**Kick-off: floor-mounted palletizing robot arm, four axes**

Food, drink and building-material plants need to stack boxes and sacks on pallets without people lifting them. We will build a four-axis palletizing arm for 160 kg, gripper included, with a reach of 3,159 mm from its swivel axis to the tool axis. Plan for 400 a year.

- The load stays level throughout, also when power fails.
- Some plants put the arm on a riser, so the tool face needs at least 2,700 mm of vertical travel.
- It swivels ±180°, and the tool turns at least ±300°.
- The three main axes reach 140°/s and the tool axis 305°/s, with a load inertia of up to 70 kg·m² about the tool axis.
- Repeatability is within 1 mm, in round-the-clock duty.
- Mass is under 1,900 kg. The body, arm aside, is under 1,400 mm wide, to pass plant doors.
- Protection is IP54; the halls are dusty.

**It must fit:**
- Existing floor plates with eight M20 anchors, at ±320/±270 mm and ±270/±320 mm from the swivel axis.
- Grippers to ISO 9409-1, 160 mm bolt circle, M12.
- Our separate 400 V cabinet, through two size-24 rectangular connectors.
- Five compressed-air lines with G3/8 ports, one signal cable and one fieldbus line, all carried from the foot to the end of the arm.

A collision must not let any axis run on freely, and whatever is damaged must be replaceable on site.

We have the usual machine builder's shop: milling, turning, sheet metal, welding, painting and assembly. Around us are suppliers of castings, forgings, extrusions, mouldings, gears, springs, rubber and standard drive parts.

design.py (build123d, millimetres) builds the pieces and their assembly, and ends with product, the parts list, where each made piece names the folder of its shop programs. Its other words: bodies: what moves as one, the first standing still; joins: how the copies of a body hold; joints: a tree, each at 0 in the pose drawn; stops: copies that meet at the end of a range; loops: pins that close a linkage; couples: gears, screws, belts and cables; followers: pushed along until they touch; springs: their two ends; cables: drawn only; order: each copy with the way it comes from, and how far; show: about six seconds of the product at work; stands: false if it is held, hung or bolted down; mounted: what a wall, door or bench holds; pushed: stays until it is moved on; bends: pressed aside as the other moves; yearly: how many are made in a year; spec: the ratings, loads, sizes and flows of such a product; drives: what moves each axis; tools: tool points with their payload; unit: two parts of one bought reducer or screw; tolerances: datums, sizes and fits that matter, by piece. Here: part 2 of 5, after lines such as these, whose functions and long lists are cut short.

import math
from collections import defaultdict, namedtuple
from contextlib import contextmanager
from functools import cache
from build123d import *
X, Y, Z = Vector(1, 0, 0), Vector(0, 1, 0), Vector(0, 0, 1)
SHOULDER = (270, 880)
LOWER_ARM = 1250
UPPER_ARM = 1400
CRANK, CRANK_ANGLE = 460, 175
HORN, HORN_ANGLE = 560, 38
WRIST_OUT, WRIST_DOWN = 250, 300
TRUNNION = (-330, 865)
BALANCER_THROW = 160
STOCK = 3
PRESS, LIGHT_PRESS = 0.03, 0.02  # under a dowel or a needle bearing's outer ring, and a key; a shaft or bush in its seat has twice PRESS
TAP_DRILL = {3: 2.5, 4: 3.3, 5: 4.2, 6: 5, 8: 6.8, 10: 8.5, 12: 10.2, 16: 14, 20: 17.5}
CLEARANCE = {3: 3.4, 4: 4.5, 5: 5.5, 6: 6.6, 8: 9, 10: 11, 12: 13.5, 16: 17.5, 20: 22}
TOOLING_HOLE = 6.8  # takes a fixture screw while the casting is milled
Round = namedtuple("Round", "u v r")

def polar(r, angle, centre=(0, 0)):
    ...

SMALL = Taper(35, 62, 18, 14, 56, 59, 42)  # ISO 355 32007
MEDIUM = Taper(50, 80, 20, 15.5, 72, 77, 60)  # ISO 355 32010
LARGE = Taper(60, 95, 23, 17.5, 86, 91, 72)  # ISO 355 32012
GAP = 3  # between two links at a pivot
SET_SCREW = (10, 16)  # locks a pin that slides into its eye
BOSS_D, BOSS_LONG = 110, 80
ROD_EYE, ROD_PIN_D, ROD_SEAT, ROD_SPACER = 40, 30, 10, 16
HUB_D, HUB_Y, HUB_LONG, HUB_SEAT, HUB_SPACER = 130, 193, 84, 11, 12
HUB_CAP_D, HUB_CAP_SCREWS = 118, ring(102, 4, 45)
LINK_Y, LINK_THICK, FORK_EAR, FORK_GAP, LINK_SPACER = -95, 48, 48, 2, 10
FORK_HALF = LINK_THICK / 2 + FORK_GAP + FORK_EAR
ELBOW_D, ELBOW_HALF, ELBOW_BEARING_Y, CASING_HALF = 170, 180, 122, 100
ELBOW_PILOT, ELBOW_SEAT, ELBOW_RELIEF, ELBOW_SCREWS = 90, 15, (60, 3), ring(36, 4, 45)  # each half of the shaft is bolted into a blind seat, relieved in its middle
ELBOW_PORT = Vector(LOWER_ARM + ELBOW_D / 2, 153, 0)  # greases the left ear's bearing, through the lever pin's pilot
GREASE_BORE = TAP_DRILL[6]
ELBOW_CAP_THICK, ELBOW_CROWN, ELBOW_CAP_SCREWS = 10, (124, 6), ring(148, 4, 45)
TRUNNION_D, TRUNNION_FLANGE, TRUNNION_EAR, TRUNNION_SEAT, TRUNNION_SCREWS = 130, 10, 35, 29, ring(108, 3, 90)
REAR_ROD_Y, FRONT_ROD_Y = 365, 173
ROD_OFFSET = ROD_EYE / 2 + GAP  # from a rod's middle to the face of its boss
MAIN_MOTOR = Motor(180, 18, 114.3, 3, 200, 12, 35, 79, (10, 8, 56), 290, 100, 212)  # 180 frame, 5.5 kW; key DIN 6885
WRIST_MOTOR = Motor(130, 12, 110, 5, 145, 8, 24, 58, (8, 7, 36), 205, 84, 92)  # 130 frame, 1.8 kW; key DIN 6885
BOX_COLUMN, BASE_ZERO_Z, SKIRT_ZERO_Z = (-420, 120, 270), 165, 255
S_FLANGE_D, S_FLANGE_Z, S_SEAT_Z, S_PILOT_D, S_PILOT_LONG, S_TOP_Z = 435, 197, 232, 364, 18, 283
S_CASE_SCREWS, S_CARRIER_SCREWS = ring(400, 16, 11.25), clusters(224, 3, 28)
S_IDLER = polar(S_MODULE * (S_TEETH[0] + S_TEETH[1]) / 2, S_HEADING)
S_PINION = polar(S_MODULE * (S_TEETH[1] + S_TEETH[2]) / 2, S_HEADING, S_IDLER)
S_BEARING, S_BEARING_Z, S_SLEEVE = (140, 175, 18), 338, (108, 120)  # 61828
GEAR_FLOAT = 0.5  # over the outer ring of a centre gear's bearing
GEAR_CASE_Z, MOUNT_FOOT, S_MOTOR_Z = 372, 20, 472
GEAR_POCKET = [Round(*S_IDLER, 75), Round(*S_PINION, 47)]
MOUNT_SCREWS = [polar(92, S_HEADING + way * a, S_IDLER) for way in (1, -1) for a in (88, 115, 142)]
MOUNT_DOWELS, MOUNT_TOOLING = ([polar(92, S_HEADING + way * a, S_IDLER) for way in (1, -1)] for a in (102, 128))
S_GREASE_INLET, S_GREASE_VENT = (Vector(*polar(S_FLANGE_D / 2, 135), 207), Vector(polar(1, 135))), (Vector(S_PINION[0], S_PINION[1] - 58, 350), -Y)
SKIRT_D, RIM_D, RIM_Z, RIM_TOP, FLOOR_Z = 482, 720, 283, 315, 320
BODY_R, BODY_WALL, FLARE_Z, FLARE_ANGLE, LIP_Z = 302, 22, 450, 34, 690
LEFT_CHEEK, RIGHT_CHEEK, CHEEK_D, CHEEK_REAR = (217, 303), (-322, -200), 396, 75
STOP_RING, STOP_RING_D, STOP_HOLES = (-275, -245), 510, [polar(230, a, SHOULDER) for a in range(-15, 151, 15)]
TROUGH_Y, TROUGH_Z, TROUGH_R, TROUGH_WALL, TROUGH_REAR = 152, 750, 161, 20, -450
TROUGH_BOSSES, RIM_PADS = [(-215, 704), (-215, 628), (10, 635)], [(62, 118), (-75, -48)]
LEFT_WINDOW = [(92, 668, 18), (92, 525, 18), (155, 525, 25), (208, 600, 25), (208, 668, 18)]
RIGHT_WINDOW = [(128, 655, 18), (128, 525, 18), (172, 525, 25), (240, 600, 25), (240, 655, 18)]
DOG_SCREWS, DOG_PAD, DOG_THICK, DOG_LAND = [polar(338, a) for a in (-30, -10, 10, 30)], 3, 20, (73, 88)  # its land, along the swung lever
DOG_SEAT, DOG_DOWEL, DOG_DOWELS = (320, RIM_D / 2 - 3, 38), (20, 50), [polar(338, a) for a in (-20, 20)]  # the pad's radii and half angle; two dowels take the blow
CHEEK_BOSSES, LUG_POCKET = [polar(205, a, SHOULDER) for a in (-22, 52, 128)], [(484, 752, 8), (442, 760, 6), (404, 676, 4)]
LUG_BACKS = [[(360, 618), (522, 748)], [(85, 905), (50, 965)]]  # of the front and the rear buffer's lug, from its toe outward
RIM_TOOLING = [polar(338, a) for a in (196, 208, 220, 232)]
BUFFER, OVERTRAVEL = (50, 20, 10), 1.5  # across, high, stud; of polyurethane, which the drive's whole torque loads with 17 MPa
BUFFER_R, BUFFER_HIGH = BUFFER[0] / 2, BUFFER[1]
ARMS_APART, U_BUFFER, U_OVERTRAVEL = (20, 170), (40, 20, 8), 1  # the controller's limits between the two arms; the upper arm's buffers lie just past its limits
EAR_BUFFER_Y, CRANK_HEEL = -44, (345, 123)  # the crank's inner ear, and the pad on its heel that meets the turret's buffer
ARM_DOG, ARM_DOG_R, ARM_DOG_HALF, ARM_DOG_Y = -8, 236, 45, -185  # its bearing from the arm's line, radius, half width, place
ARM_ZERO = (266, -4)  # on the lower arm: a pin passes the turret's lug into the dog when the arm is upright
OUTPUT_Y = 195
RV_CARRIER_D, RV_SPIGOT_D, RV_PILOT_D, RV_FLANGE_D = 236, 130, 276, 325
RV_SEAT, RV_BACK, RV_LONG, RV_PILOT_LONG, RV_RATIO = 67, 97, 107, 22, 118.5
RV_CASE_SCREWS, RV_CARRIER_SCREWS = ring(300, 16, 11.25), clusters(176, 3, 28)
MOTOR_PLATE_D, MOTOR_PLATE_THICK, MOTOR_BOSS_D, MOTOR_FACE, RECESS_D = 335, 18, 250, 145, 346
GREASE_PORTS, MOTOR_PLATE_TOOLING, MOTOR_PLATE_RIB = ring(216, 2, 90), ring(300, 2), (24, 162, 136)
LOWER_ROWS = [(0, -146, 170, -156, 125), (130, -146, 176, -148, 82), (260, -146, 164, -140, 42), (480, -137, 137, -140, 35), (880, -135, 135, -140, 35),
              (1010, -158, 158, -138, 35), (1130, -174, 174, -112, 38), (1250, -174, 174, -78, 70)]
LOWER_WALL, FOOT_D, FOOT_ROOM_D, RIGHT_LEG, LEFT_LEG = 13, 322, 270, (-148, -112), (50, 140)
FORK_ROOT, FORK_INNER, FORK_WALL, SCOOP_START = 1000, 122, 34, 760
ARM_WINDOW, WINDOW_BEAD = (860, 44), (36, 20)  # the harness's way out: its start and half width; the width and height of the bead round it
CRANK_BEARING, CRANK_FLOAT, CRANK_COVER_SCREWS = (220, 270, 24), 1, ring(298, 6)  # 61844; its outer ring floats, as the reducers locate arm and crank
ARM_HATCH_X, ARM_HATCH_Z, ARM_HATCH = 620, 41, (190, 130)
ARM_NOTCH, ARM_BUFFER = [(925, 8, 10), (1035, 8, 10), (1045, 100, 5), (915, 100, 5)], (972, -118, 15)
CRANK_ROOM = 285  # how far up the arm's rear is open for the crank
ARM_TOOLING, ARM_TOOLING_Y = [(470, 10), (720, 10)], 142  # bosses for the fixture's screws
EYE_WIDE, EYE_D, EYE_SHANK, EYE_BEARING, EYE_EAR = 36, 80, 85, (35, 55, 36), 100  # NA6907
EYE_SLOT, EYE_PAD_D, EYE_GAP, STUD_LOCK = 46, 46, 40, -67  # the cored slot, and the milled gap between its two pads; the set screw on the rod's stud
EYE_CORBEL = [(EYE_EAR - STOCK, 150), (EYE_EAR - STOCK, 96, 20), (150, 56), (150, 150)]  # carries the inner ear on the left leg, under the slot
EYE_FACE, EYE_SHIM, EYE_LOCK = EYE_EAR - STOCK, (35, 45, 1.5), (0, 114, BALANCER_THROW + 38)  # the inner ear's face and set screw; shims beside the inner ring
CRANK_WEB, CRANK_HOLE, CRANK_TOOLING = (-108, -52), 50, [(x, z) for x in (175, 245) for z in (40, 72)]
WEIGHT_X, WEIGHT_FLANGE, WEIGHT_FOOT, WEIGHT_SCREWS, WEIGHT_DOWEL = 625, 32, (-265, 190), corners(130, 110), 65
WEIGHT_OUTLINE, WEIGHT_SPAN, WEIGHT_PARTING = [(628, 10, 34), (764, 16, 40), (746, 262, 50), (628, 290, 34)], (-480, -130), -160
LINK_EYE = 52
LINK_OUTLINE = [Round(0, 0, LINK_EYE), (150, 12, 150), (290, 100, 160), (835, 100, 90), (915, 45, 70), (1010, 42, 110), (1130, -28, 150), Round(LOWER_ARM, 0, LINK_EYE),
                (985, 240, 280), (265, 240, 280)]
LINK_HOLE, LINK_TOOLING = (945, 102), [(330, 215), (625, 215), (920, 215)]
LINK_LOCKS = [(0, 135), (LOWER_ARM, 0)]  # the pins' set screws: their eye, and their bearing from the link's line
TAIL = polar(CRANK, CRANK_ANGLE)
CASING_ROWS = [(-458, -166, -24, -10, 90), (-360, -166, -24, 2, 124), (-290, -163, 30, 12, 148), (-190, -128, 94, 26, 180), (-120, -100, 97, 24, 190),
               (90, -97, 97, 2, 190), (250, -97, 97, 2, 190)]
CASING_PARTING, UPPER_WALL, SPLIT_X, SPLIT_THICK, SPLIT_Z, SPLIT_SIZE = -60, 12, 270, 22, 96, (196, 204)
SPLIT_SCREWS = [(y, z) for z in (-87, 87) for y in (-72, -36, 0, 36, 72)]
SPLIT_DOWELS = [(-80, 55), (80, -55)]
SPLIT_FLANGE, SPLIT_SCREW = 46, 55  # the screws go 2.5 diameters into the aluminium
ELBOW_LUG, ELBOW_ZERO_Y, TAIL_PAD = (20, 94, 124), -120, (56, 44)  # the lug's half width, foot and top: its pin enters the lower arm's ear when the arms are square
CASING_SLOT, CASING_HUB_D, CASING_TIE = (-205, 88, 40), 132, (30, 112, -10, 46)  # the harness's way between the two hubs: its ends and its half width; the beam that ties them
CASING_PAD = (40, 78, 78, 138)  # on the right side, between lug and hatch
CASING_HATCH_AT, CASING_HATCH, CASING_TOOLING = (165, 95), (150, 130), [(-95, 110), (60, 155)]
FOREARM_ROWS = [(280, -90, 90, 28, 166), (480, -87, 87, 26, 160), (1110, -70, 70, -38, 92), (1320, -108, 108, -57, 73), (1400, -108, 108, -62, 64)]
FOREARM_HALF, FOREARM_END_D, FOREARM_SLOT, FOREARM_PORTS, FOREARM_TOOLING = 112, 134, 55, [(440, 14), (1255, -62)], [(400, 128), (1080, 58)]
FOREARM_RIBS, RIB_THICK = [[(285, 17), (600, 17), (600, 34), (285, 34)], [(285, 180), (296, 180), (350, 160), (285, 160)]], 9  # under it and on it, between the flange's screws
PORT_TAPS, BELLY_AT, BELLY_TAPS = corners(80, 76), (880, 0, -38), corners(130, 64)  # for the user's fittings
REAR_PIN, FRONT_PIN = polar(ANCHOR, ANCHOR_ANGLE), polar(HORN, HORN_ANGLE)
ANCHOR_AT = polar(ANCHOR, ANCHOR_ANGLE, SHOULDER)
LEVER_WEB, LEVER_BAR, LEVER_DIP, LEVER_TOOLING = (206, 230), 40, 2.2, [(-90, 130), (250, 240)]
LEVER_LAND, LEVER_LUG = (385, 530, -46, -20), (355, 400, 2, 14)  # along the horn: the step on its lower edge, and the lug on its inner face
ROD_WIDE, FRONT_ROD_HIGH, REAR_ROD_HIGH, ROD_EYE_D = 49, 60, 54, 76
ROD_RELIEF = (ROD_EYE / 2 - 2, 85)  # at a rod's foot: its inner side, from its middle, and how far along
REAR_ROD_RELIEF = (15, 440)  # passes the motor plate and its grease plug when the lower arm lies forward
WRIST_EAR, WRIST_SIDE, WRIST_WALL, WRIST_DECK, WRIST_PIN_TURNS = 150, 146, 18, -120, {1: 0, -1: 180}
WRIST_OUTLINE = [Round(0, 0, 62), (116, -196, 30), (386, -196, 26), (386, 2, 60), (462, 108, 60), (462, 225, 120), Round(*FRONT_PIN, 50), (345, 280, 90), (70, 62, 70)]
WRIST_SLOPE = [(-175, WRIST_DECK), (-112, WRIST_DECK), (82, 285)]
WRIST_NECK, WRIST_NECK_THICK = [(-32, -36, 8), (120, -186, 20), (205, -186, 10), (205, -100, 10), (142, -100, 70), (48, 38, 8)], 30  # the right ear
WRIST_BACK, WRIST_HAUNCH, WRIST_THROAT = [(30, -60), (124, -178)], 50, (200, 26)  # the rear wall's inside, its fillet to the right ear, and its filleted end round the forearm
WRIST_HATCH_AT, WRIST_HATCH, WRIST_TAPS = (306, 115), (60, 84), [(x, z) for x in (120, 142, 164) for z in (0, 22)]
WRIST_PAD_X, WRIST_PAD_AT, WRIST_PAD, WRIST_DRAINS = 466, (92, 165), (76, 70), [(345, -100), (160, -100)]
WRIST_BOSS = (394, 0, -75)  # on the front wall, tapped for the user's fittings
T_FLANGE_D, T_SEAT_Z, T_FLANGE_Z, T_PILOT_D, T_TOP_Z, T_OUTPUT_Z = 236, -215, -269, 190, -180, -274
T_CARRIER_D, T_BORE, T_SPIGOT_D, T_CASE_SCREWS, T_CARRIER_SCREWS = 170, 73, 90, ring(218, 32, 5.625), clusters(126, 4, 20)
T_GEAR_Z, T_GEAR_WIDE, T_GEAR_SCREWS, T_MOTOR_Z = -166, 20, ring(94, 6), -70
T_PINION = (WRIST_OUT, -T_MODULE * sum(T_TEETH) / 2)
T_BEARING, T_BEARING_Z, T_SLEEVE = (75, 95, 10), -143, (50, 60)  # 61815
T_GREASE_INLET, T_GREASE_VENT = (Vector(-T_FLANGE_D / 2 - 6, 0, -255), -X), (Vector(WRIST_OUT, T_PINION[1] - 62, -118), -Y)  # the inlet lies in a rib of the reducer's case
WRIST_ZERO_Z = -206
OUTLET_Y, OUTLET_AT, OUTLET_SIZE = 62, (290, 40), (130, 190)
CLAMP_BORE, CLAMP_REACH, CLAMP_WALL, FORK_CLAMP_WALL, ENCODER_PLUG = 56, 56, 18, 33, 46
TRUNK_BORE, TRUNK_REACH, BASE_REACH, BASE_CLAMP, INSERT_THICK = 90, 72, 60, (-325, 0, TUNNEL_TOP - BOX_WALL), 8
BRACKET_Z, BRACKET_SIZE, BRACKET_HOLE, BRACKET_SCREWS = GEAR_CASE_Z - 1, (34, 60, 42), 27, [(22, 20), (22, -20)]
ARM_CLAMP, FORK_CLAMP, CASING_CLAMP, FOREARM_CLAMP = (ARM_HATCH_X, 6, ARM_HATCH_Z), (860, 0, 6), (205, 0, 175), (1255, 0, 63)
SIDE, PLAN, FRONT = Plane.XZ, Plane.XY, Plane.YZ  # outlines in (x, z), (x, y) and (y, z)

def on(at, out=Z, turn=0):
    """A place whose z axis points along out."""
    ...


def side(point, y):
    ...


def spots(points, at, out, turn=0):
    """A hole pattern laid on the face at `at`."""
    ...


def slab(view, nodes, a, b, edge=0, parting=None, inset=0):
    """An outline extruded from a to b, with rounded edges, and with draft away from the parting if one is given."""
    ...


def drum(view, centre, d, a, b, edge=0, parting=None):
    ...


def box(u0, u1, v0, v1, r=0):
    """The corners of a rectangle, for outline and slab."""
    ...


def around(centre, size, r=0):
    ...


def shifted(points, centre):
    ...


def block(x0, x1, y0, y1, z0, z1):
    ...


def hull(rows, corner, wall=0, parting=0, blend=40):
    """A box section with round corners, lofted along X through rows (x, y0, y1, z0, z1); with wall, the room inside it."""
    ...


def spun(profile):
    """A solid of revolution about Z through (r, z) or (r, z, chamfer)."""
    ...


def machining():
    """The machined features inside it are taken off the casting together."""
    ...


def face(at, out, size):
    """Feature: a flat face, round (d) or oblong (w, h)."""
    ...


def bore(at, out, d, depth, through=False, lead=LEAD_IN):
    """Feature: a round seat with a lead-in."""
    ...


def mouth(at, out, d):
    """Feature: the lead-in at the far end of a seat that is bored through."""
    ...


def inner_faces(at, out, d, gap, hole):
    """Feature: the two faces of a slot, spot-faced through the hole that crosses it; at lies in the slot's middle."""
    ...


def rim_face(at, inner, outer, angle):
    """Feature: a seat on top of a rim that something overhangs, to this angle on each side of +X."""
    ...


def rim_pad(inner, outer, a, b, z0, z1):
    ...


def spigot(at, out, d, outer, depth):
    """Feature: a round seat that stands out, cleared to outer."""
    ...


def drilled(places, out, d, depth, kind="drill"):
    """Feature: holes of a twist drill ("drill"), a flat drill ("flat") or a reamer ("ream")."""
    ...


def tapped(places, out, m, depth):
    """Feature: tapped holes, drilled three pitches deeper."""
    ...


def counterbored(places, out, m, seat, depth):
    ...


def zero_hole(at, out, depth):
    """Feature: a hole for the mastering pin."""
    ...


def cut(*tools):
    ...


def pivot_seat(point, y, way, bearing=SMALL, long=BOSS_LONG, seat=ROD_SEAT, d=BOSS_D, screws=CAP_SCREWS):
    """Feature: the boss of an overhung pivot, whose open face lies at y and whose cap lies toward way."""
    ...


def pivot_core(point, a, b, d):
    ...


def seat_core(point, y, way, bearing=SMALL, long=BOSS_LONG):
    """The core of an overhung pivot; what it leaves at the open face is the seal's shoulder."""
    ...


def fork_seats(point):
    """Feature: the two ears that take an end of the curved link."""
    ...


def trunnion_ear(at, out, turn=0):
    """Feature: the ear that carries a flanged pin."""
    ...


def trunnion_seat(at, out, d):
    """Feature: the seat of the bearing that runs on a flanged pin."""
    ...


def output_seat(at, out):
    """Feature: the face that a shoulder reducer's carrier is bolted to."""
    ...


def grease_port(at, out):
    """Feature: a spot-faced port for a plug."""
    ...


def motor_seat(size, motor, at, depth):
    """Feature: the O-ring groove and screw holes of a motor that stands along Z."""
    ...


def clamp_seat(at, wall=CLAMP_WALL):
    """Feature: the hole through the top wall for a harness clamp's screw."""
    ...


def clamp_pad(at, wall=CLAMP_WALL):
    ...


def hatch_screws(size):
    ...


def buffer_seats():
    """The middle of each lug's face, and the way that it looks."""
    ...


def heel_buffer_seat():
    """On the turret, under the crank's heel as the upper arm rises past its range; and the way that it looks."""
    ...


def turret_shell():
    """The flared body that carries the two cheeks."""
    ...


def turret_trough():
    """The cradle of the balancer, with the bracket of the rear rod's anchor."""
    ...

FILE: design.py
@cache
def turret_casting():
    r, rim = SKIRT_D / 2, RIM_D / 2
    with BuildPart() as turret:
        add(spun([(0, S_SEAT_Z - STOCK), (r, S_SEAT_Z - STOCK), (r + 1.2, RIM_Z, 5), (rim - 0.7, RIM_Z, 3), (rim, RIM_TOP, 2), (BODY_R - 12, RIM_TOP), (BODY_R - 17, FLOOR_Z),
                  (158, FLOOR_Z), (152, 356, 6), (112, 356), (106, GEAR_CASE_Z - 1), (0, GEAR_CASE_Z - 1)]))
        add(slab(PLAN, [Round(*S_IDLER, 105), Round(*S_PINION, 60)], RIM_TOP - 10, GEAR_CASE_Z + STOCK))
        add(rim_pad(*DOG_SEAT[:2], -DOG_SEAT[2], DOG_SEAT[2], RIM_TOP - 5, RIM_TOP + DOG_PAD + STOCK))
        add([rim_pad(BODY_R + 13, rim - 3, *pad, RIM_TOP - 5, RIM_TOP + 10) for pad in RIM_PADS])
        add(turret_shell())
        add(turret_trough())
        add(on(*heel_buffer_seat()) * slab(FRONT, [(-21, 0, 2), (-21, -30, 8), (90, -75), (90, 0)], -26, 26))
        cut(slab(FRONT, [Round(TROUGH_Y, TROUGH_Z, TROUGH_R), (TROUGH_Y + TROUGH_R, 1000), (TROUGH_Y - TROUGH_R, 1000)], -600, 28))
        add(drum(SIDE, SHOULDER, CHEEK_D, *LEFT_CHEEK, 10))
        add(drum(SIDE, SHOULDER, CHEEK_D + 8, *RIGHT_CHEEK, 10))
        add([drum(SIDE, point, 30, RIGHT_CHEEK[0] + 12, STOP_RING[0] + 5, 4) for point in CHEEK_BOSSES])
        add(drum(SIDE, SHOULDER, STOP_RING_D, *STOP_RING, 4) & slab(SIDE, [SHOULDER, polar(400, -24, SHOULDER), (700, 1300), (-100, 1300), polar(400, 160, SHOULDER)], -400, 0))
        add(slab(SIDE, box(SHOULDER[0] - 28, SHOULDER[0] + 28, 1110, 1168, 6), STOP_RING[0] + 2, STOP_RING[1] - 2, 3))
        for (seat, out), back in zip(buffer_seats(), LUG_BACKS):
            along = Vector(out.Z, 0, -out.X) * math.copysign(1, (seat - side(SHOULDER, 0)).dot(Vector(out.Z, 0, -out.X)))
            lug = [seat + along * (BUFFER_R + 9), seat - along * 56, *(side(p, 0) for p in back)]
            add(slab(SIDE, [(p.X, p.Z, 5) for p in lug], STOP_RING[1] - 6, ARM_DOG_Y + BUFFER_R + 3, 4))
        cut(slab(SIDE, LUG_POCKET, ARM_DOG_Y + 6, ARM_DOG_Y + BUFFER_R + 10))
        cut(spun([(0, 200), (S_PILOT_D / 2 - STOCK, 200), (S_PILOT_D / 2 - STOCK, 300, 5), (137, 300), (137, S_BEARING_Z - 2, 3), (S_BEARING[1] / 2 - STOCK, S_BEARING_Z - 2),
                  (S_BEARING[1] / 2 - STOCK, S_BEARING_Z + S_BEARING[2] - STOCK), (72, S_BEARING_Z + S_BEARING[2] - STOCK), (72, 400), (0, 400)]))
        cut(slab(PLAN, GEAR_POCKET, 298, 400, 5) - drum(PLAN, (0, 0), 240, S_BEARING_Z - 3, 410), drum(PLAN, S_IDLER, 44, 287, 305))
        for way in (1, -1):
            seat = OUTPUT_Y + RV_SEAT + STOCK
            cut(on(side(SHOULDER, 0), Y * way) * spun([(0, 150), (RV_PILOT_D / 2 + 2, 150), (RV_PILOT_D / 2 + 2, seat - 30), (RV_PILOT_D / 2 - STOCK, seat - 28), (RV_PILOT_D / 2 - STOCK, seat),
                                                       (RECESS_D / 2, seat), (RECESS_D / 2, 340), (0, 340)]))
        for window, y in ((LEFT_WINDOW, LEFT_CHEEK[1] - 2), (RIGHT_WINDOW, -LEFT_CHEEK[1] - 2)):
            way = math.copysign(1, y)
            cut(slab(SIDE, window, y - way * 95, y + way * 20))
            cut(slab(SIDE, [(window[0][0] - 4, 705, 14), (window[0][0] - 4, 505, 16), (window[2][0] + 4, 505, 30), (window[3][0] + 62, 660, 12), (window[4][0] - 20, 672, 80)], y - way * 10, y + way * 1.5)
                - drum(SIDE, SHOULDER, CHEEK_D + 9, -400, 400))
        cut(seat_core(ANCHOR_AT, REAR_ROD_Y + ROD_OFFSET, 1), pivot_core(TRUNNION, -50, 350, MEDIUM.collar))
    return turret.part


def make_turret():
    with BuildPart() as turret, machining():
        add(turret_casting())
        face((0, 0, S_SEAT_Z), -Z, SKIRT_D + 8)
        bore((0, 0, S_SEAT_Z), -Z, S_PILOT_D, 54)
        bore((0, 0, S_BEARING_Z - 2), -Z, S_BEARING[1], S_BEARING[2] + 2 + GEAR_FLOAT)
        bore((0, 0, S_BEARING_Z + S_BEARING[2] + GEAR_FLOAT), -Z, S_SLEEVE[1] + 30, 19, through=True)
        tapped([(*p, S_SEAT_Z) for p in S_CASE_SCREWS], -Z, 12, 32)
        face((*S_IDLER, GEAR_CASE_Z), Z, 216)
        face((*S_PINION, GEAR_CASE_Z), Z, 126)
        face((Vector(*S_IDLER) + Vector(*S_PINION)) / 2 + Z * GEAR_CASE_Z, Z, 176)
        tapped([(*p, GEAR_CASE_Z) for p in MOUNT_SCREWS], Z, 10, 20)
        drilled([(*p, GEAR_CASE_Z) for p in MOUNT_DOWELS], Z, 8 - PRESS, 14, "ream")
        grease_port(*S_GREASE_VENT)
        zero_hole((0, -SKIRT_D / 2, SKIRT_ZERO_Z), -Y, 15)
        zero_hole((SHOULDER[0] - ARM_ZERO[1], STOP_RING[0] + 2, SHOULDER[1] + ARM_ZERO[0]), -Y, 30)
        tapped([(-TRUNK_REACH - u, v, BRACKET_Z) for u, v in BRACKET_SCREWS], Z, 6, 11)
        rim_face(Z * (RIM_TOP + DOG_PAD), *DOG_SEAT)
        counterbored([(*p, RIM_Z) for p in DOG_SCREWS], -Z, 12, 1, 40)
        drilled([(*p, RIM_Z) for p in DOG_DOWELS], -Z, DOG_DOWEL[0] - PRESS, 40, "ream")
        drilled([(*p, RIM_Z) for p in RIM_TOOLING], -Z, 10, 46)
        for way in (1, -1):
            out, seat = Y * way, side(SHOULDER, way * (OUTPUT_Y + RV_SEAT))
            face(seat, out, RECESS_D - 10)
            bore(seat, out, RV_PILOT_D, 27, through=True)
            tapped(spots(RV_CASE_SCREWS, seat, out), out, 12, 26)
            trunnion_ear(side(TRUNNION, TROUGH_Y + way * (TROUGH_R + TRUNNION_EAR)), out)
        pivot_seat(ANCHOR_AT, REAR_ROD_Y + ROD_OFFSET, 1)
        tapped([side(p, STOP_RING[0]) for p in STOP_HOLES], -Y, 12, 34)
        tapped([side(p, TROUGH_Y + TROUGH_R + TROUGH_WALL + 10) for p in TROUGH_BOSSES], Y, 10, 14)
        for (seat, out), buffer in zip([*buffer_seats(), heel_buffer_seat()], (BUFFER, BUFFER, U_BUFFER)):
            tapped([seat], out, buffer[2], 16)
    return turret.part


def scoop(inset=0):
    """The hollow in the arm's front that lets the upper arm fold down."""
    return slab(SIDE, [(SCOOP_START - 60, -175, 30), (SCOOP_START + 90, -104, 300), (FORK_ROOT + 60, -30, 30),
                       (FORK_ROOT + 60, -260, 30), (SCOOP_START - 60, -260, 30)], -108 - inset, 108 + inset, 22, inset=-inset)


def window_bead():
    """Stiffens the scoop's floor round the harness's window; it runs out toward the fork."""
    (start, half), (wide, high) = ARM_WINDOW, WINDOW_BEAD
    rim = slab(PLAN, box(start - wide, FORK_ROOT + 80, -half - wide, half + wide, half + wide - 4), -200, 0)
    return rim & slab(SIDE, [(start - 2 * wide, -112 - high), (start + 30, -96 - high, 200), (FORK_ROOT, -50), (start - 2 * wide, -50)], -100, 100)


def notch(inset=0):
    """The recess in the arm's rear edge for the buffer that the elbow casing's tail meets."""
    recess = slab(SIDE, ARM_NOTCH, -220, -80 + inset, inset=-inset)
    return recess if inset else recess - drum(PLAN, ARM_BUFFER[:2], U_BUFFER[0] + 4, 0, ARM_BUFFER[2])


def fold_buffer_seat():
    """On the arm's rear face, under the crank's inner ear as the arms fold past their limit."""
    x, z = polar(CRANK, ARMS_APART[0] - U_OVERTRAVEL + CRANK_ANGLE - 180)
    return Vector(x, EAR_BUFFER_Y, z - BOSS_D / 2 - U_BUFFER[1])


@cache
def lower_arm_skin():
    pin, dog = (0, BALANCER_THROW), Rot(0, -ARM_DOG, 0)
    with BuildPart() as arm:
        add(hull(LOWER_ROWS, 24))
        add(drum(SIDE, (0, 0), FOOT_D, RIGHT_LEG[0] - STOCK, 165, 3, 0))
        add(on((0, 0, 0), Y) * spun([(0, 150), (FOOT_D / 2 - 6, 150), (FOOT_D / 2 - 7, 178), (140, OUTPUT_Y + STOCK), (0, OUTPUT_Y + STOCK)]))
        add(slab(SIDE, [Round(*pin, 38), (-45, 100, 9), (75, 100, 9)], EYE_FACE - 5, OUTPUT_Y - 4, 4))
        for way in (1, -1):
            add(drum(SIDE, (LOWER_ARM, 0), ELBOW_D + 2, way * (CASING_HALF + GAP), way * (ELBOW_HALF + STOCK), 2, 0))
        add(dog * slab(SIDE, [(210, -ARM_DOG_HALF, 8), (335, -ARM_DOG_HALF, 34), (335, ARM_DOG_HALF, 34), (210, ARM_DOG_HALF, 8)], ARM_DOG_Y - 45, -135, 6))
        cut(dog * slab(SIDE, box(236, 312, -22, 22, 14), ARM_DOG_Y - 60, -150, 5))
        add(clamp_pad(FORK_CLAMP, FORK_CLAMP_WALL))
        add(slab(PLAN, box(ARM_HATCH_X - ARM_HATCH[0] / 2, ARM_HATCH_X + ARM_HATCH[0] / 2, -ARM_HATCH[1] / 2, ARM_HATCH[1] / 2, 16), 25, ARM_HATCH_Z + STOCK))
        add([drum(SIDE, point, 26, -ARM_TOOLING_Y, ARM_TOOLING_Y, 3, 0) for point in ARM_TOOLING] + [Pos(fold_buffer_seat()) * drum(PLAN, (0, 0), U_BUFFER[0] + 6, -10, 0)])
    return arm.part


@cache
def lower_arm_cores():
    slot, pin, (window, half) = (TROUGH_Y - EYE_SLOT / 2, TROUGH_Y + EYE_SLOT / 2), (0, BALANCER_THROW), ARM_WINDOW
    with BuildPart() as room:
        add(hull([(90, *LOWER_ROWS[1][1:])] + LOWER_ROWS[1:5] + [(FORK_ROOT - FORK_WALL, -149, 149, -138, 35)], 24, LOWER_WALL))
        cut(scoop(LOWER_WALL + 1), notch(LOWER_WALL + 5), block(0, 200, -200, RIGHT_LEG[1] + 2, -200, 200), block(0, 200, LEFT_LEG[1] - 2, 200, -200, 200))
        cut(clamp_pad(FORK_CLAMP), block(SCOOP_START + 65, FORK_ROOT, -200, 200, -200, -92))
    with BuildPart() as foot:
        add(drum(SIDE, (0, 0), FOOT_ROOM_D, RIGHT_LEG[1], LEFT_LEG[1], 8))
        cut(slab(FRONT, EYE_CORBEL, -44, 140))
        add(slab(SIDE, [(-220, -200), (-45, -200), (-45, 0), (-220, 0)], RIGHT_LEG[1] + 1, LEFT_LEG[1] - 1))
        add(slab(SIDE, [(-220, -10), (-50, -10), (-50, 220), (-220, 220)], RIGHT_LEG[1] + 1, slot[0] + 3))
        add(slab(PLAN, [(-120, RIGHT_LEG[1] + 1, 25), (CRANK_ROOM, RIGHT_LEG[1] + 1, 25), (CRANK_ROOM, LEFT_LEG[0], 80), (-120, LEFT_LEG[0], 25)], 10, 220))
        add(slab(SIDE, box(-60, 80, 96, 220, 5), 0, EYE_FACE))
        add(slab(PLAN, box(-100, 105, -32, LEFT_LEG[0] - 2, 36), -200, -60))
        add(slab(SIDE, [(-220, -60), (-100, -60), (-100, 40), (-40, 106, 100), (50, 112, 30), (120, 220), (-220, 220)], *slot))
        cut(*(drum(SIDE, pin, EYE_PAD_D, TROUGH_Y + way * (EYE_GAP / 2 - STOCK), TROUGH_Y + way * EYE_SLOT / 2) for way in (1, -1)))
        add(drum(SIDE, (0, 0), CRANK_BEARING[1] - 14, RIGHT_LEG[0] - 30, 0))
        add(drum(SIDE, (0, 0), RV_SPIGOT_D - 2 * STOCK, 0, OUTPUT_Y + 30))
        add(pivot_core(pin, EYE_EAR, OUTPUT_Y, EYE_BEARING[0]))
    with BuildPart() as fork:
        add(slab(PLAN, box(FORK_ROOT, LOWER_ARM + 120, -FORK_INNER, FORK_INNER, 28), -200, 130))
        add(scoop() - window_bead())
        cut(*(drum(SIDE, (LOWER_ARM, 0), ELBOW_D - 14, way * (CASING_HALF + GAP + 1), way * 170) for way in (1, -1)))
        add(slab(PLAN, box(window, FORK_ROOT + 60, -half, half, half - 1), -150, -40))
        add(slab(FRONT, box(-half, half, -100, 23, half - 6), FORK_ROOT - FORK_WALL - 20, FORK_ROOT + 20))
        add(pivot_core((LOWER_ARM, 0), -ELBOW_HALF, ELBOW_HALF, LARGE.outer))
    hatch = slab(PLAN, box(ARM_HATCH_X - 72, ARM_HATCH_X + 72, -42, 42, 20), 0, 80)
    return [room.part, foot.part, fork.part + notch(), hatch]


def make_lower_arm():
    with BuildPart() as arm, machining():
        add(lower_arm_skin())
        for core in lower_arm_cores():
            cut(core)
        output_seat(Y * OUTPUT_Y, Y)
        face(Y * RIGHT_LEG[0], -Y, FOOT_D + 6)
        bore(Y * RIGHT_LEG[0], -Y, CRANK_BEARING[1], CRANK_BEARING[2] + 2 * CRANK_FLOAT)
        tapped(spots(CRANK_COVER_SCREWS, Y * RIGHT_LEG[0], -Y), -Y, 6, 12)
        drilled([(0, OUTPUT_Y, BALANCER_THROW)], Y, 48, 4, "flat")
        bore((0, OUTPUT_Y - 4, BALANCER_THROW), Y, EYE_BEARING[0], OUTPUT_Y - EYE_EAR - 1, through=True)
        inner_faces((0, TROUGH_Y, BALANCER_THROW), Y, EYE_PAD_D + 2, EYE_GAP, EYE_BEARING[0])
        tapped([EYE_LOCK], Z, SET_SCREW[0], 24)
        drilled([ELBOW_PORT], X, GREASE_BORE, (ELBOW_D - LARGE.outer) / 2 + 1)
        tapped([ELBOW_PORT], X, 6, 10)
        clamp_seat(FORK_CLAMP, FORK_CLAMP_WALL)
        zero_hole(side(ARM_ZERO, ARM_DOG_Y - 45), -Y, 15)
        zero_hole((LOWER_ARM + ELBOW_D / 2 - 1, ELBOW_ZERO_Y, 0), X, 15)
        for way in (1, -1):
            at, out = Vector(LOWER_ARM, way * ELBOW_HALF, 0), Y * way
            face(at, out, ELBOW_D + 8)
            bore(at, out, LARGE.outer, ELBOW_HALF - CASING_HALF - GAP, through=True)
            tapped(spots(ELBOW_CAP_SCREWS, at, out), out, 8, 18)
            drilled([side(p, way * ARM_TOOLING_Y) for p in ARM_TOOLING], out, TOOLING_HOLE, 40)
        tapped([ARM_BUFFER], Z, 8, 28)
        tapped([fold_buffer_seat()], Z, 8, 18)
        face((ARM_HATCH_X, 0, ARM_HATCH_Z), Z, (ARM_HATCH[0] + 6, ARM_HATCH[1] + 6))
        tapped(spots(hatch_screws(ARM_HATCH), (ARM_HATCH_X, 0, ARM_HATCH_Z), Z), Z, 6, 11)
    return arm.part

@cache
def crank_casting():
    pin, (y, z) = (CRANK, 0), WEIGHT_FOOT
    outer, inner = LINK_Y - FORK_HALF, LINK_Y + FORK_HALF
    with BuildPart() as crank:
        add(slab(SIDE, [Round(0, 0, 127), (205, -4, 110), Round(*pin, 48), (400, 122, 60)], *CRANK_WEB, 6, LINK_Y))
        add(slab(SIDE, [(300, -18, 30), Round(*pin, 51), (400, 105, 40), (290, 105, 30)], outer + 3, inner - 3, 6, LINK_Y))
        add(slab(SIDE, box(CRANK_HEEL[0] - 26, CRANK_HEEL[0] + 26, 95, CRANK_HEEL[1], 4), CRANK_WEB[1] - 16, inner - 4))
        add(drum(SIDE, pin, BOSS_D + 2, outer - STOCK, inner + STOCK, 2, LINK_Y))
        add(drum(SIDE, (0, 0), CRANK_BEARING[0] + 16, RIGHT_LEG[0] + CRANK_BEARING[2] + CRANK_FLOAT - STOCK, CRANK_WEB[0] + 10, 0, LINK_Y))
        add(drum(SIDE, (0, 0), CRANK_BEARING[0] + 10, -OUTPUT_Y - STOCK, CRANK_WEB[0], 0, LINK_Y))
        add(slab(SIDE, [(350, 60, 14), (520, 40, 30), (WEIGHT_X - 4, z - 80, 10), (WEIGHT_X - 4, z + 80, 10), (540, z + 80, 30), (350, 112, 30)], outer + 4, outer + 40, 5, LINK_Y))
        add(slab(FRONT, box(y - 95, outer + 20, z - 85, z + 85, 14), WEIGHT_X - WEIGHT_FLANGE, WEIGHT_X + STOCK))
        add(slab(PLAN, [(WEIGHT_X - 20, y - 90, 5), (WEIGHT_X - 20, outer + 15, 5), (520, outer + 15, 5), (WEIGHT_X - 45, y - 90, 10)], z - 14, z + 14, 4))
        cut(slab(SIDE, [(290, -90), (322, -10, 40), (326, 78, 24), (560, 90), (560, -90)], LINK_Y - LINK_THICK / 2 - FORK_GAP, LINK_Y + LINK_THICK / 2 + FORK_GAP))
        for a, b in ((outer - 10, outer + 28), (inner - 28, inner + 10)):
            cut(slab(SIDE, [(318, 8, 10), (392, 0, 10), (392, 80, 10), (318, 80, 10)], a, b, 5))
        cut(slab(SIDE, [(150, 20, 12), (270, 22, 12), (270, 92, 12), (150, 92, 12)], CRANK_WEB[0] - 10, CRANK_WEB[0] + 22, 5))
        cut(drum(SIDE, (0, 0), CRANK_HOLE, CRANK_WEB[0], CRANK_WEB[1] + 30))  # the way to the reducer's grease nipple
        cut(drum(SIDE, (0, 0), RV_SPIGOT_D - 2 * STOCK, -OUTPUT_Y - 30, CRANK_WEB[1] - 22, 8), pivot_core(pin, outer, inner, SMALL.outer))
    return crank.part


def make_crank():
    foot = Vector(WEIGHT_X, *WEIGHT_FOOT)
    with BuildPart() as crank, machining():
        add(crank_casting())
        output_seat(Y * -OUTPUT_Y, -Y)
        spigot(Y * -OUTPUT_Y, -Y, CRANK_BEARING[0] + PRESS, CRANK_BEARING[0] + 42, OUTPUT_Y + RIGHT_LEG[0] + CRANK_BEARING[2] + CRANK_FLOAT)
        drilled(spots(RV_CARRIER_SCREWS, Y * CRANK_WEB[1], -Y), Y, TAP_DRILL[16], 14)
        fork_seats((CRANK, 0))
        face(foot + Y * 12, X, (226, 176))
        drilled(spots(WEIGHT_SCREWS, foot, X), X, CLEARANCE[16], WEIGHT_FLANGE + 1)
        drilled([foot + Y * WEIGHT_DOWEL, foot - Y * WEIGHT_DOWEL], X, 10 - PRESS, 16, "ream")
        drilled([side(p, CRANK_WEB[1]) for p in CRANK_TOOLING], Y, TOOLING_HOLE, 40)
    return crank.part


@cache
def counterweight_casting():
    y, z = WEIGHT_FOOT
    with BuildPart() as weight:
        add(slab(SIDE, WEIGHT_OUTLINE, *WEIGHT_SPAN, 24, WEIGHT_PARTING))
        add(slab(FRONT, box(y - 92, y + 88, z - 80, z + 80, 12), WEIGHT_X - STOCK, WEIGHT_X + 20))
    return weight.part


def make_counterweight():
    foot = Vector(WEIGHT_X, *WEIGHT_FOOT)
    with BuildPart() as weight:
        add(counterweight_casting())
        face(foot, -X, (196, 170))
        tapped(spots(WEIGHT_SCREWS, foot, X), -X, 16, 34)
        drilled([foot + Y * WEIGHT_DOWEL, foot - Y * WEIGHT_DOWEL], -X, 10, 18, "ream")
    return weight.part


@cache
def link_casting():
    with BuildPart() as link:
        add(slab(SIDE, LINK_OUTLINE, 1 - LINK_THICK / 2, LINK_THICK / 2 - 1, 6, 0))
        for x in (0, LOWER_ARM):
            add(drum(SIDE, (x, 0), 84, -LINK_THICK / 2 - STOCK, LINK_THICK / 2 + STOCK, 0, 0))
        cut(on(side(LINK_HOLE, 0), Y) * spun([(0, -30), (30, -30), (25, -18), (24, 0), (25, 18), (30, 30), (0, 30)]))
        cut(*(pivot_core((x, 0), -30, 30, SMALL.bore) for x in (0, LOWER_ARM)))
    return link.part


def make_curved_link():
    with BuildPart() as link, machining():
        add(link_casting())
        for x in (0, LOWER_ARM):
            for way in (1, -1):
                face((x, way * LINK_THICK / 2, 0), Y * way, 90)
            bore((x, LINK_THICK / 2, 0), Y, SMALL.bore, LINK_THICK, through=True)
        for x, angle in LINK_LOCKS:
            tapped([side(polar(LINK_EYE, angle, (x, 0)), 0)], side(polar(1, angle), 0), SET_SCREW[0], 38)
        drilled([side(p, LINK_THICK / 2) for p in LINK_TOOLING], Y, TOOLING_HOLE, LINK_THICK + 1)
    return link.part


def tail_pad():
    """Under the tail: it meets the lower arm's buffer as the arms open past their limit."""
    touch = Rot(0, ARMS_APART[1] + U_OVERTRAVEL - 180, 0) * Pos(Vector(ARM_BUFFER) + Vector(-LOWER_ARM, 0, U_BUFFER[1]))
    return touch * slab(PLAN, around((0, 0), TAIL_PAD, 8), 0, 40, 3)


@cache
def casing_skin():
    (x, z), (w, h) = CASING_HATCH_AT, CASING_HATCH
    with BuildPart() as casing:
        add(hull(CASING_ROWS, 18, parting=CASING_PARTING, blend=26))
        add(slab(SIDE, [Round(0, 0, 70), (104, 1, 90), (190, 14, 12), (190, 60, 12), (-172, 80, 12), (-172, 34, 8), (-118, 21, 80)], -CASING_HALF + 6, CASING_HALF - 6, 8, CASING_PARTING))
        add(drum(SIDE, (0, 0), 118, -CASING_HALF - STOCK, CASING_HALF + STOCK, 0, CASING_PARTING))
        add(drum(SIDE, TAIL, BOSS_D + 2, LINK_Y - FORK_HALF - STOCK, LINK_Y + FORK_HALF + STOCK, 2, CASING_PARTING))
        add(slab(FRONT, box(-SPLIT_SIZE[0] / 2 - 1, SPLIT_SIZE[0] / 2 + 1, SPLIT_Z - SPLIT_SIZE[1] / 2, SPLIT_Z + SPLIT_SIZE[1] / 2, 12), SPLIT_X - SPLIT_FLANGE, SPLIT_X + STOCK))
        add(slab(SIDE, box(x - w / 2, x + w / 2, z - h / 2, z + h / 2, 18), -CASING_HALF - 3 - STOCK, -80, 0, CASING_PARTING))
        add([clamp_pad(CASING_CLAMP), tail_pad(), slab(SIDE, box(178, 222, 52, 100, 6), 80, CASING_HALF + STOCK, 2, CASING_PARTING),
             slab(SIDE, box(-ELBOW_LUG[0], ELBOW_LUG[0], *ELBOW_LUG[1:], 5), ELBOW_ZERO_Y - 14, -90, 3), slab(SIDE, box(*CASING_PAD, 6), -CASING_HALF - 10, -90, 3)])
    return casing.part


@cache
def casing_cores():
    (x, z), (w, h), (rear, front, half), floor = CASING_HATCH_AT, CASING_HATCH, CASING_SLOT, CASING_HALF - ELBOW_SEAT - ELBOW_RELIEF[1]
    with BuildPart() as room:
        add(hull([(-310, -164, 14, 9, 141)] + CASING_ROWS[2:-1] + [(SPLIT_X - SPLIT_FLANGE - 4, *CASING_ROWS[-1][1:])], 24, UPPER_WALL + 1, CASING_PARTING, 26))
        cut(clamp_pad(CASING_CLAMP), block(-400, -285, -200, -60, 0, 60), block(-290, -40, -200, -56, 0, 56))
        cut(*(drum(SIDE, (0, 0), CASING_HUB_D, way * half, way * 120, 8) for way in (1, -1)), slab(SIDE, box(*CASING_TIE, 10), -120, 120))
        add(slab(FRONT, box(-62, 62, SPLIT_Z - 52, SPLIT_Z + 52, 24), 200, SPLIT_X + 40))
        add(slab(SIDE, box(x - w / 2 + 22, x + w / 2 - 22, z - h / 2 + 22, z + h / 2 - 22, 16), -CASING_HALF - 30, -50))
        add(slab(PLAN, box(rear, front, -half, half, half - 1), -90, 80))
    slot = slab(SIDE, [(-275, -40), (-345, 66, 30), (-375, 170), (-540, 170), (-540, -40)], LINK_Y - LINK_THICK / 2 - FORK_GAP, LINK_Y + LINK_THICK / 2 + FORK_GAP)
    seats = [drum(SIDE, (0, 0), ELBOW_RELIEF[0], way * floor, way * (CASING_HALF + 25)) for way in (1, -1)]
    return [room.part, slot, pivot_core(TAIL, LINK_Y - FORK_HALF, LINK_Y + FORK_HALF, SMALL.outer), *seats]


def make_elbow_casing():
    split, hatch = Vector(SPLIT_X, 0, SPLIT_Z), side(CASING_HATCH_AT, -CASING_HALF - 3)
    with BuildPart() as casing, machining():
        add(casing_skin())
        for core in casing_cores():
            cut(core)
        for way in (1, -1):
            at, out = Y * way * CASING_HALF, Y * way
            face(at, out, 124)
            bore(at, out, ELBOW_PILOT, ELBOW_SEAT)
            tapped(spots(ELBOW_SCREWS, at - out * (ELBOW_SEAT + ELBOW_RELIEF[1]), out), out, 12, 30)
        fork_seats(TAIL)
        face(hatch, -Y, (CASING_HATCH[0] + 6, CASING_HATCH[1] + 6))
        tapped(spots(hatch_screws(CASING_HATCH), hatch, -Y), -Y, 6, 12)
        face(split, X, (SPLIT_SIZE[0] + 8, SPLIT_SIZE[1] + 6))
        tapped(spots(SPLIT_SCREWS, split, X), X, 12, 35)
        drilled(spots(SPLIT_DOWELS, split, X), X, 10 - PRESS, 18, "ream")
        zero_hole((0, ELBOW_ZERO_Y, ELBOW_LUG[2]), Z, ELBOW_LUG[2] - ELBOW_LUG[1] + 3)
        clamp_seat(CASING_CLAMP)
        for point in CASING_TOOLING:
            for way in (1, -1):
                drilled([side(point, way * CASING_HALF)], Y * way, TOOLING_HOLE, 40)
    return casing.part


@cache
def forearm_skin():
    with BuildPart() as arm:
        add(hull(FOREARM_ROWS, 20))
        add(drum(SIDE, (UPPER_ARM, 0), FOREARM_END_D + 2, -FOREARM_HALF - STOCK, FOREARM_HALF + STOCK, 2, 0))
        add(slab(FRONT, box(-SPLIT_SIZE[0] / 2, SPLIT_SIZE[0] / 2, SPLIT_Z - SPLIT_SIZE[1] / 2, SPLIT_Z + SPLIT_SIZE[1] / 2, 12), SPLIT_X - STOCK, SPLIT_X + SPLIT_THICK))
        add(slab(SIDE, [(715, 12, 8), (795, -38, 16), (1000, -38, 60), (1075, -26, 8)], -50, 50, 6, 0))
        add(clamp_pad(FOREARM_CLAMP))
        for x, z in FOREARM_PORTS:
            add(slab(SIDE, box(x - 52, x + 52, z, z + 20, 7), -50, 50, 4, 0))
        row = sorted({y for y, _ in SPLIT_SCREWS})
        add([slab(SIDE, rib, (a + b - RIB_THICK) / 2, (a + b + RIB_THICK) / 2) for rib in FOREARM_RIBS for a, b in zip(row, row[1:])])
    return arm.part


@cache
def forearm_cores():
    """The long hollow, and the two blind seats that keep the wrist bearings' grease."""
    floor = FOREARM_HALF - TRUNNION_SEAT - 3
    with BuildPart() as room:
        add(hull([(SPLIT_X + 28, *FOREARM_ROWS[0][1:])] + FOREARM_ROWS[1:-1] + [(1338, -108, 108, -58, 71)], 22, UPPER_WALL))
        cut(clamp_pad(FOREARM_CLAMP))
        add(slab(SIDE, [(715, 40, 8), (745, 8, 8), (800, -26, 16), (990, -26, 30), (1050, -5, 8), (1050, 40, 8)], -38, 38, 6))
        add(slab(FRONT, box(-62, 62, SPLIT_Z - 48, SPLIT_Z + 48, 24), SPLIT_X - 40, SPLIT_X + 60))
        add(slab(PLAN, box(1312, UPPER_ARM + 110, -FOREARM_SLOT, FOREARM_SLOT, 40), -100, 110))
        for x, z in FOREARM_PORTS:
            add(drum(PLAN, (x, 0), 70, z - 40, z + 45))
        add(drum(SIDE, (UPPER_ARM, 0), MEDIUM.lip, 11 - floor, floor - 11))
    return [room.part] + [drum(SIDE, (UPPER_ARM, 0), MEDIUM.lip, way * floor, way * (FOREARM_HALF + 25)) for way in (1, -1)]


def make_forearm():
    split = Vector(SPLIT_X, 0, SPLIT_Z)
    with BuildPart() as arm, machining():
        add(forearm_skin())
        cut(*forearm_cores())
        face(split, -X, (SPLIT_SIZE[0] + 6, SPLIT_SIZE[1] + 6))
        drilled(spots(SPLIT_SCREWS, split, X), -X, CLEARANCE[12], SPLIT_THICK + 1)
        drilled(spots(SPLIT_DOWELS, split, X), -X, 10, 16, "ream")
        clamp_seat(FOREARM_CLAMP)
        tapped([(*p, z) for x, z in FOREARM_PORTS for p in shifted(PORT_TAPS, (x, 0))], -Z, 6, 10)
        tapped(spots(BELLY_TAPS, BELLY_AT, -Z), -Z, 8, UPPER_WALL + 3)
        for way in (1, -1):
            trunnion_seat(Vector(UPPER_ARM, way * FOREARM_HALF, 0), Y * way, FOREARM_END_D + 8)
            for point, half in zip(FOREARM_TOOLING, (88, 72)):
                drilled([side(point, way * half)], Y * way, TOOLING_HOLE, 30)
    return arm.part


@cache
def lever_casting():
    front_y, rear_y = FRONT_ROD_Y + ROD_OFFSET, REAR_ROD_Y - ROD_OFFSET
    rise = math.degrees(math.atan2(FRONT_PIN[1] - REAR_PIN[1], FRONT_PIN[0] - REAR_PIN[0]))
    span = math.dist(FRONT_PIN, REAR_PIN)
    top = Pos(side(REAR_PIN, 0)) * Rot(0, LEVER_DIP - rise, 0)
    band = [(-380, 270), (-255, 270, 60), (-165, LEVER_WEB[0], 60), (520, LEVER_WEB[0]), (520, LEVER_WEB[1]), (-158, LEVER_WEB[1], 38), (-248, 292, 82), (-380, 292)]
    with BuildPart() as lever:
        add(slab(SIDE, [Round(0, 0, 46), Round(*polar(12, rise - 90, FRONT_PIN), 25), Round(*REAR_PIN, 42)], 190, 310))
        add(slab(PLAN, band, -100, 420), mode=Mode.INTERSECT)
        add(top * slab(PLAN, [(0, 272, 8), (60, 272, 50), (160, LEVER_WEB[0] - 2, 60), (span, LEVER_WEB[0] - 2, 8), (span, 268, 8), (0, rear_y - 4, 8)], 46 - LEVER_BAR, 46, 6))
        add(Rot(0, -HORN_ANGLE, 0) * slab(PLAN, [(0, LEVER_WEB[0] - 2, 7), (HORN, LEVER_WEB[0] - 2, 7), (HORN, LEVER_WEB[1] + 5, 7), (0, LEVER_WEB[1] + 18, 7)], -9, 9, 4).moved(Pos(0, 0, -39) * Rot(0, -1, 0)))
        add(Rot(0, -HORN_ANGLE, 0) * slab(SIDE, box(*LEVER_LAND, 5), LEVER_WEB[0] - 3, LEVER_WEB[1] + 4, 2))
        add(Rot(0, -HORN_ANGLE, 0) * slab(SIDE, box(*LEVER_LUG, 4), LEVER_WEB[0] - 5, LEVER_WEB[0] + 5, 2))
        add(drum(SIDE, (0, 0), HUB_D, HUB_Y, HUB_Y + HUB_LONG + STOCK, 2))
        add(drum(SIDE, FRONT_PIN, BOSS_D, front_y, front_y + BOSS_LONG + STOCK, 2))
        add(drum(SIDE, REAR_PIN, BOSS_D, rear_y - BOSS_LONG - STOCK, rear_y + STOCK, 2))
        cut(seat_core((0, 0), HUB_Y, 1, MEDIUM, HUB_LONG), seat_core(FRONT_PIN, front_y, 1), seat_core(REAR_PIN, rear_y, -1))
    return lever.part


def make_lever():
    with BuildPart() as lever, machining():
        add(lever_casting())
        pivot_seat((0, 0), HUB_Y, 1, MEDIUM, HUB_LONG, HUB_SEAT, HUB_D, HUB_CAP_SCREWS)
        pivot_seat(FRONT_PIN, FRONT_ROD_Y + ROD_OFFSET, 1)
        face(side(REAR_PIN, REAR_ROD_Y - ROD_OFFSET), Y, BOSS_D + 6)
        pivot_seat(REAR_PIN, REAR_ROD_Y - ROD_OFFSET, -1)
        drilled([side(p, LEVER_WEB[1]) for p in LEVER_TOOLING], Y, TOOLING_HOLE, 24)
    return lever.part


def rod_tooling(long):
    return [(x, z) for x in (60, long - 60) for z in (-14, 14)]


@cache
def rod_casting(long, high, relief=ROD_RELIEF):
    """A solid bar, relieved on both sides at each end to clear the bosses."""
    half, h, (inner, reach) = ROD_EYE / 2, high / 2, relief
    with BuildPart() as rod:
        add(slab(SIDE, box(0, long, 1 - h, h - 1, 8), -inner, half - 2, 3, 0))
        add(slab(SIDE, [(85, h, 6), (190, -h, 8), (long - 85, -h, 8), (long - 85, h, 8)], 0, ROD_WIDE / 2, 4, 0))
        add(slab(SIDE, [(reach, h, 8), (reach, -h, 8), (long - 210, -h, 8), (long - 85, h, 6)], -ROD_WIDE / 2, 0, 4, 0))
        for x in (0, long):
            add(drum(SIDE, (x, 0), ROD_EYE_D, -half - STOCK, half + STOCK, 2, 0))
            cut(pivot_core((x, 0), -half, half, ROD_PIN_D))
    return rod.part


def rod(long, high, relief=ROD_RELIEF):
    with BuildPart() as part, machining():
        add(rod_casting(long, high, relief))
        for x in (0, long):
            for way in (1, -1):
                face((x, way * ROD_EYE / 2, 0), Y * way, ROD_EYE_D + 4)
            bore((x, ROD_EYE / 2, 0), Y, ROD_PIN_D, ROD_EYE, through=True)
        drilled([side(p, ROD_EYE / 2) for p in rod_tooling(long)], Y, TOOLING_HOLE, ROD_EYE + 1)
    return part.part


def make_front_rod():
    return rod(UPPER_ARM, FRONT_ROD_HIGH)


def make_rear_rod():
    return rod(LOWER_ARM, REAR_ROD_HIGH, REAR_ROD_RELIEF)


def wrist_haunch():
    """The fillet between the right ear and the rear wall, which is that ear's rib."""
    (x, z), (foot_x, foot_z), ear, r = *WRIST_BACK, WRIST_NECK_THICK - WRIST_SIDE - 1, WRIST_HAUNCH
    slope = Pos(x, 0, z) * Rot(0, math.degrees(math.atan2(z - foot_z, foot_x - x)), 0)
    profile = [(ear - 15, -8), (ear + r + 1, -8), (ear + r + 1, -1), (ear, -1, r), (ear, r), (ear - 15, r)]
    return slope * slab(FRONT, profile, -10, 220) & slab(SIDE, WRIST_NECK, -WRIST_SIDE, 0, inset=6)


@cache
def wrist_casting():
    horn_y, axis, inner = FRONT_ROD_Y - ROD_OFFSET, (WRIST_OUT, 0), WRIST_EAR - TRUNNION_EAR
    beyond = lambda shift: slab(FRONT, [*((y + shift, z - shift / 2) for y, z in WRIST_SLOPE), (WRIST_SLOPE[-1][0] + shift, 450), (-250, 450), (-250, WRIST_DECK - shift / 2)], -100, 600)
    room = [(*WRIST_BACK[0], 30), (*WRIST_BACK[1], 20), (368, -178, 14), (368, 8, 70), (444, 114, 45), (444, 262, 14), (352, 262, 20), (130, 85, 20), (-100, 85, 20), (-100, -60, 20)]
    (hx, hz), (hw, hh) = WRIST_HATCH_AT, WRIST_HATCH
    (py, pz), (pw, ph) = WRIST_PAD_AT, WRIST_PAD
    (ox, oz), neck = OUTLET_AT, WRIST_NECK_THICK - WRIST_SIDE
    with BuildPart() as wrist:
        add(slab(SIDE, WRIST_OUTLINE, -WRIST_SIDE, WRIST_SIDE, 14))
        cut(beyond(0) - slab(SIDE, [(-100, 0), (50, 0), (138, -110), (205, -110), (205, -200), (-100, -200)], -200, 0))
        cut(slab(SIDE, room, WRIST_WALL - WRIST_SIDE, WRIST_SIDE - WRIST_WALL, 8) - (beyond(WRIST_WALL) & block(150, 600, -300, 300, 165, 500)))
        add([slab(SIDE, WRIST_NECK, -WRIST_SIDE, neck, 7), wrist_haunch()])
        cut(slab(SIDE, [(-100, 0), (120, 0), (228, 140), (190, 190), (-100, 190)], neck, inner + 4), drum(SIDE, (0, 0), WRIST_THROAT[0], neck, inner + 4, WRIST_THROAT[1]))
        for way in (1, -1):
            add(drum(SIDE, (0, 0), TRUNNION_D + 2, way * inner, way * (WRIST_EAR + STOCK), 2))
        add(drum(SIDE, FRONT_PIN, BOSS_D, horn_y - BOSS_LONG - STOCK, horn_y, 2))
        add(Pos(*axis) * spun([(0, T_SEAT_Z - STOCK), (T_FLANGE_D / 2 + 1, T_SEAT_Z - STOCK), (T_FLANGE_D / 2 + 1, -185),
                               (112, -176), (108, -152, 5), (94, -152), (90, WRIST_DECK, 5), (0, WRIST_DECK)]))
        add(drum(PLAN, T_PINION, 128, -194, T_MOTOR_Z - 10, 10))
        add(slab(PLAN, box(WRIST_OUT - 67, WRIST_OUT + 67, T_PINION[1] - 67, T_PINION[1] + 67, 14), T_MOTOR_Z - 26, T_MOTOR_Z + STOCK, 2))
        add(slab(SIDE, box(hx - hw / 2, hx + hw / 2, hz - hh / 2, hz + hh / 2, 8), WRIST_SIDE - 5, WRIST_SIDE + 2 + STOCK))
        add(slab(FRONT, box(py - pw / 2, py + pw / 2, pz - ph / 2, pz + ph / 2, 8), 450, WRIST_PAD_X, 2))
        add(drum(FRONT, WRIST_BOSS[1:], 28, WRIST_BOSS[0] - 14, WRIST_BOSS[0], 3))
        for u, v in hatch_screws(OUTLET_SIZE):
            add(drum(SIDE, (ox + u, oz + v), 22, OUTLET_Y - STOCK, WRIST_SIDE - 10))
        cut(Pos(*axis) * spun([(0, -240), (T_PILOT_D / 2 - STOCK, -240), (T_PILOT_D / 2 - STOCK, -172, 4), (77, -172), (77, T_BEARING_Z - 1, 2), (T_BEARING[1] / 2 - STOCK, T_BEARING_Z - 1),
                               (T_BEARING[1] / 2 - STOCK, T_BEARING_Z + T_BEARING[2] - STOCK), (37, T_BEARING_Z + T_BEARING[2] - STOCK), (37, -100), (0, -100)]))
        cut(Pos(*T_PINION) * spun([(0, -174), (49, -174, 4), (49, T_MOTOR_Z - 30), (WRIST_MOTOR.pilot / 2 - STOCK, T_MOTOR_Z - 18), (WRIST_MOTOR.pilot / 2 - STOCK, -30), (0, -30)]))
        cut(pivot_core((0, 0), -WRIST_EAR, WRIST_EAR, MEDIUM.collar), seat_core(FRONT_PIN, horn_y, -1), drum(SIDE, WRIST_HATCH_AT, 36, 100, 180))
    return wrist.part


def make_wrist_housing():
    seat, motor = Vector(WRIST_OUT, 0, T_SEAT_Z), Vector(*T_PINION, T_MOTOR_Z)
    hatch, outlet = side(WRIST_HATCH_AT, WRIST_SIDE + 2), side(OUTLET_AT, OUTLET_Y)
    with BuildPart() as wrist, machining():
        add(wrist_casting())
        face(seat, -Z, T_FLANGE_D + 8)
        bore(seat, -Z, T_PILOT_D, 38)
        bore((WRIST_OUT, 0, T_BEARING_Z - 1), -Z, T_BEARING[1], T_BEARING[2] + 1 + GEAR_FLOAT)
        bore((WRIST_OUT, 0, T_BEARING_Z + T_BEARING[2] + GEAR_FLOAT), -Z, T_SLEEVE[1] + 20, 13, through=True)
        tapped(spots(T_CASE_SCREWS, seat, -Z), -Z, 8, 25)
        face(motor, Z, 192)
        bore(motor, Z, WRIST_MOTOR.pilot, 8)
        motor_seat("Wrist", WRIST_MOTOR, motor, 16)
        for way in (1, -1):
            trunnion_ear(Y * way * WRIST_EAR, Y * way, WRIST_PIN_TURNS[way])
        pivot_seat(FRONT_PIN, FRONT_ROD_Y - ROD_OFFSET, -1)
        face(hatch, Y, (WRIST_HATCH[0] + 6, WRIST_HATCH[1] + 6))
        tapped(spots(hatch_screws(WRIST_HATCH), hatch, Y), Y, 6, 12)
        for post in spots(hatch_screws(OUTLET_SIZE), outlet, -Y):
            drilled([post - Y * STOCK], -Y, 24, STOCK, "flat")
        tapped(spots(hatch_screws(OUTLET_SIZE), outlet, -Y), -Y, 6, 12)
        grease_port(*T_GREASE_VENT)
        zero_hole((WRIST_OUT - T_FLANGE_D / 2 - 1, 0, WRIST_ZERO_Z), -X, 12)
        tapped([side(p, WRIST_SIDE) for p in WRIST_TAPS], Y, 6, WRIST_WALL + 3)
        tapped(spots(hatch_screws(WRIST_PAD), (WRIST_PAD_X, *WRIST_PAD_AT), X), X, 8, 12)
        tapped([WRIST_BOSS], X, 8, 14)
        drilled([(*p, -196) for p in WRIST_DRAINS], -Z, TOOLING_HOLE, 22)
    return wrist.part


@cache
def motor_plate_casting():
    rim, top = RV_BACK + MOTOR_PLATE_THICK + STOCK, MOTOR_FACE + STOCK
    r, hole = MOTOR_PLATE_D / 2, MAIN_MOTOR.pilot / 2 - STOCK
    wide, reach, high = MOTOR_PLATE_RIB
    with BuildPart() as plate:
        add(spun([(RV_PILOT_D / 2 - STOCK + 0.4, RV_BACK - STOCK), (r, RV_BACK - STOCK), (r - 0.6, rim), (MOTOR_BOSS_D / 2 + 1, rim), (MOTOR_BOSS_D / 2, top, 2), (hole + 1, top),
                  (hole, RV_LONG + 6), (RV_PILOT_D / 2 - STOCK, RV_LONG + 6)]))
        add([Rot(0, 0, a) * slab(PLAN, box(MOTOR_BOSS_D / 2 - 12, reach, -wide / 2, wide / 2, 8), rim - 2, high, 4, rim - 2) for a in (90, -90)])
    return plate.part


def make_motor_plate():
    rim = RV_BACK + MOTOR_PLATE_THICK
    with BuildPart() as plate, machining():
        add(motor_plate_casting())
        face(Z * RV_BACK, -Z, MOTOR_PLATE_D + 6)
        bore(Z * RV_BACK, -Z, RV_PILOT_D, RV_LONG + 2 - RV_BACK)
        bore(Z * (RV_LONG + 6), -Z, MAIN_MOTOR.pilot, MOTOR_FACE - RV_LONG - 6, through=True, lead=0)  # in line with the reducer's pilot
        face(Z * MOTOR_FACE, Z, MOTOR_BOSS_D + 6)
        mouth(Z * MOTOR_FACE, Z, MAIN_MOTOR.pilot)
        motor_seat("Main", MAIN_MOTOR, Z * MOTOR_FACE, 20)
        counterbored([(*p, rim + STOCK) for p in RV_CASE_SCREWS], Z, 12, STOCK, MOTOR_PLATE_THICK + STOCK + 1)
        tapped([(*p, MOTOR_FACE) for p in GREASE_PORTS], Z, 12, 36)
        drilled([(*p, rim + STOCK) for p in MOTOR_PLATE_TOOLING], Z, TOOLING_HOLE, MOTOR_PLATE_THICK + STOCK + 1)
    return plate.part
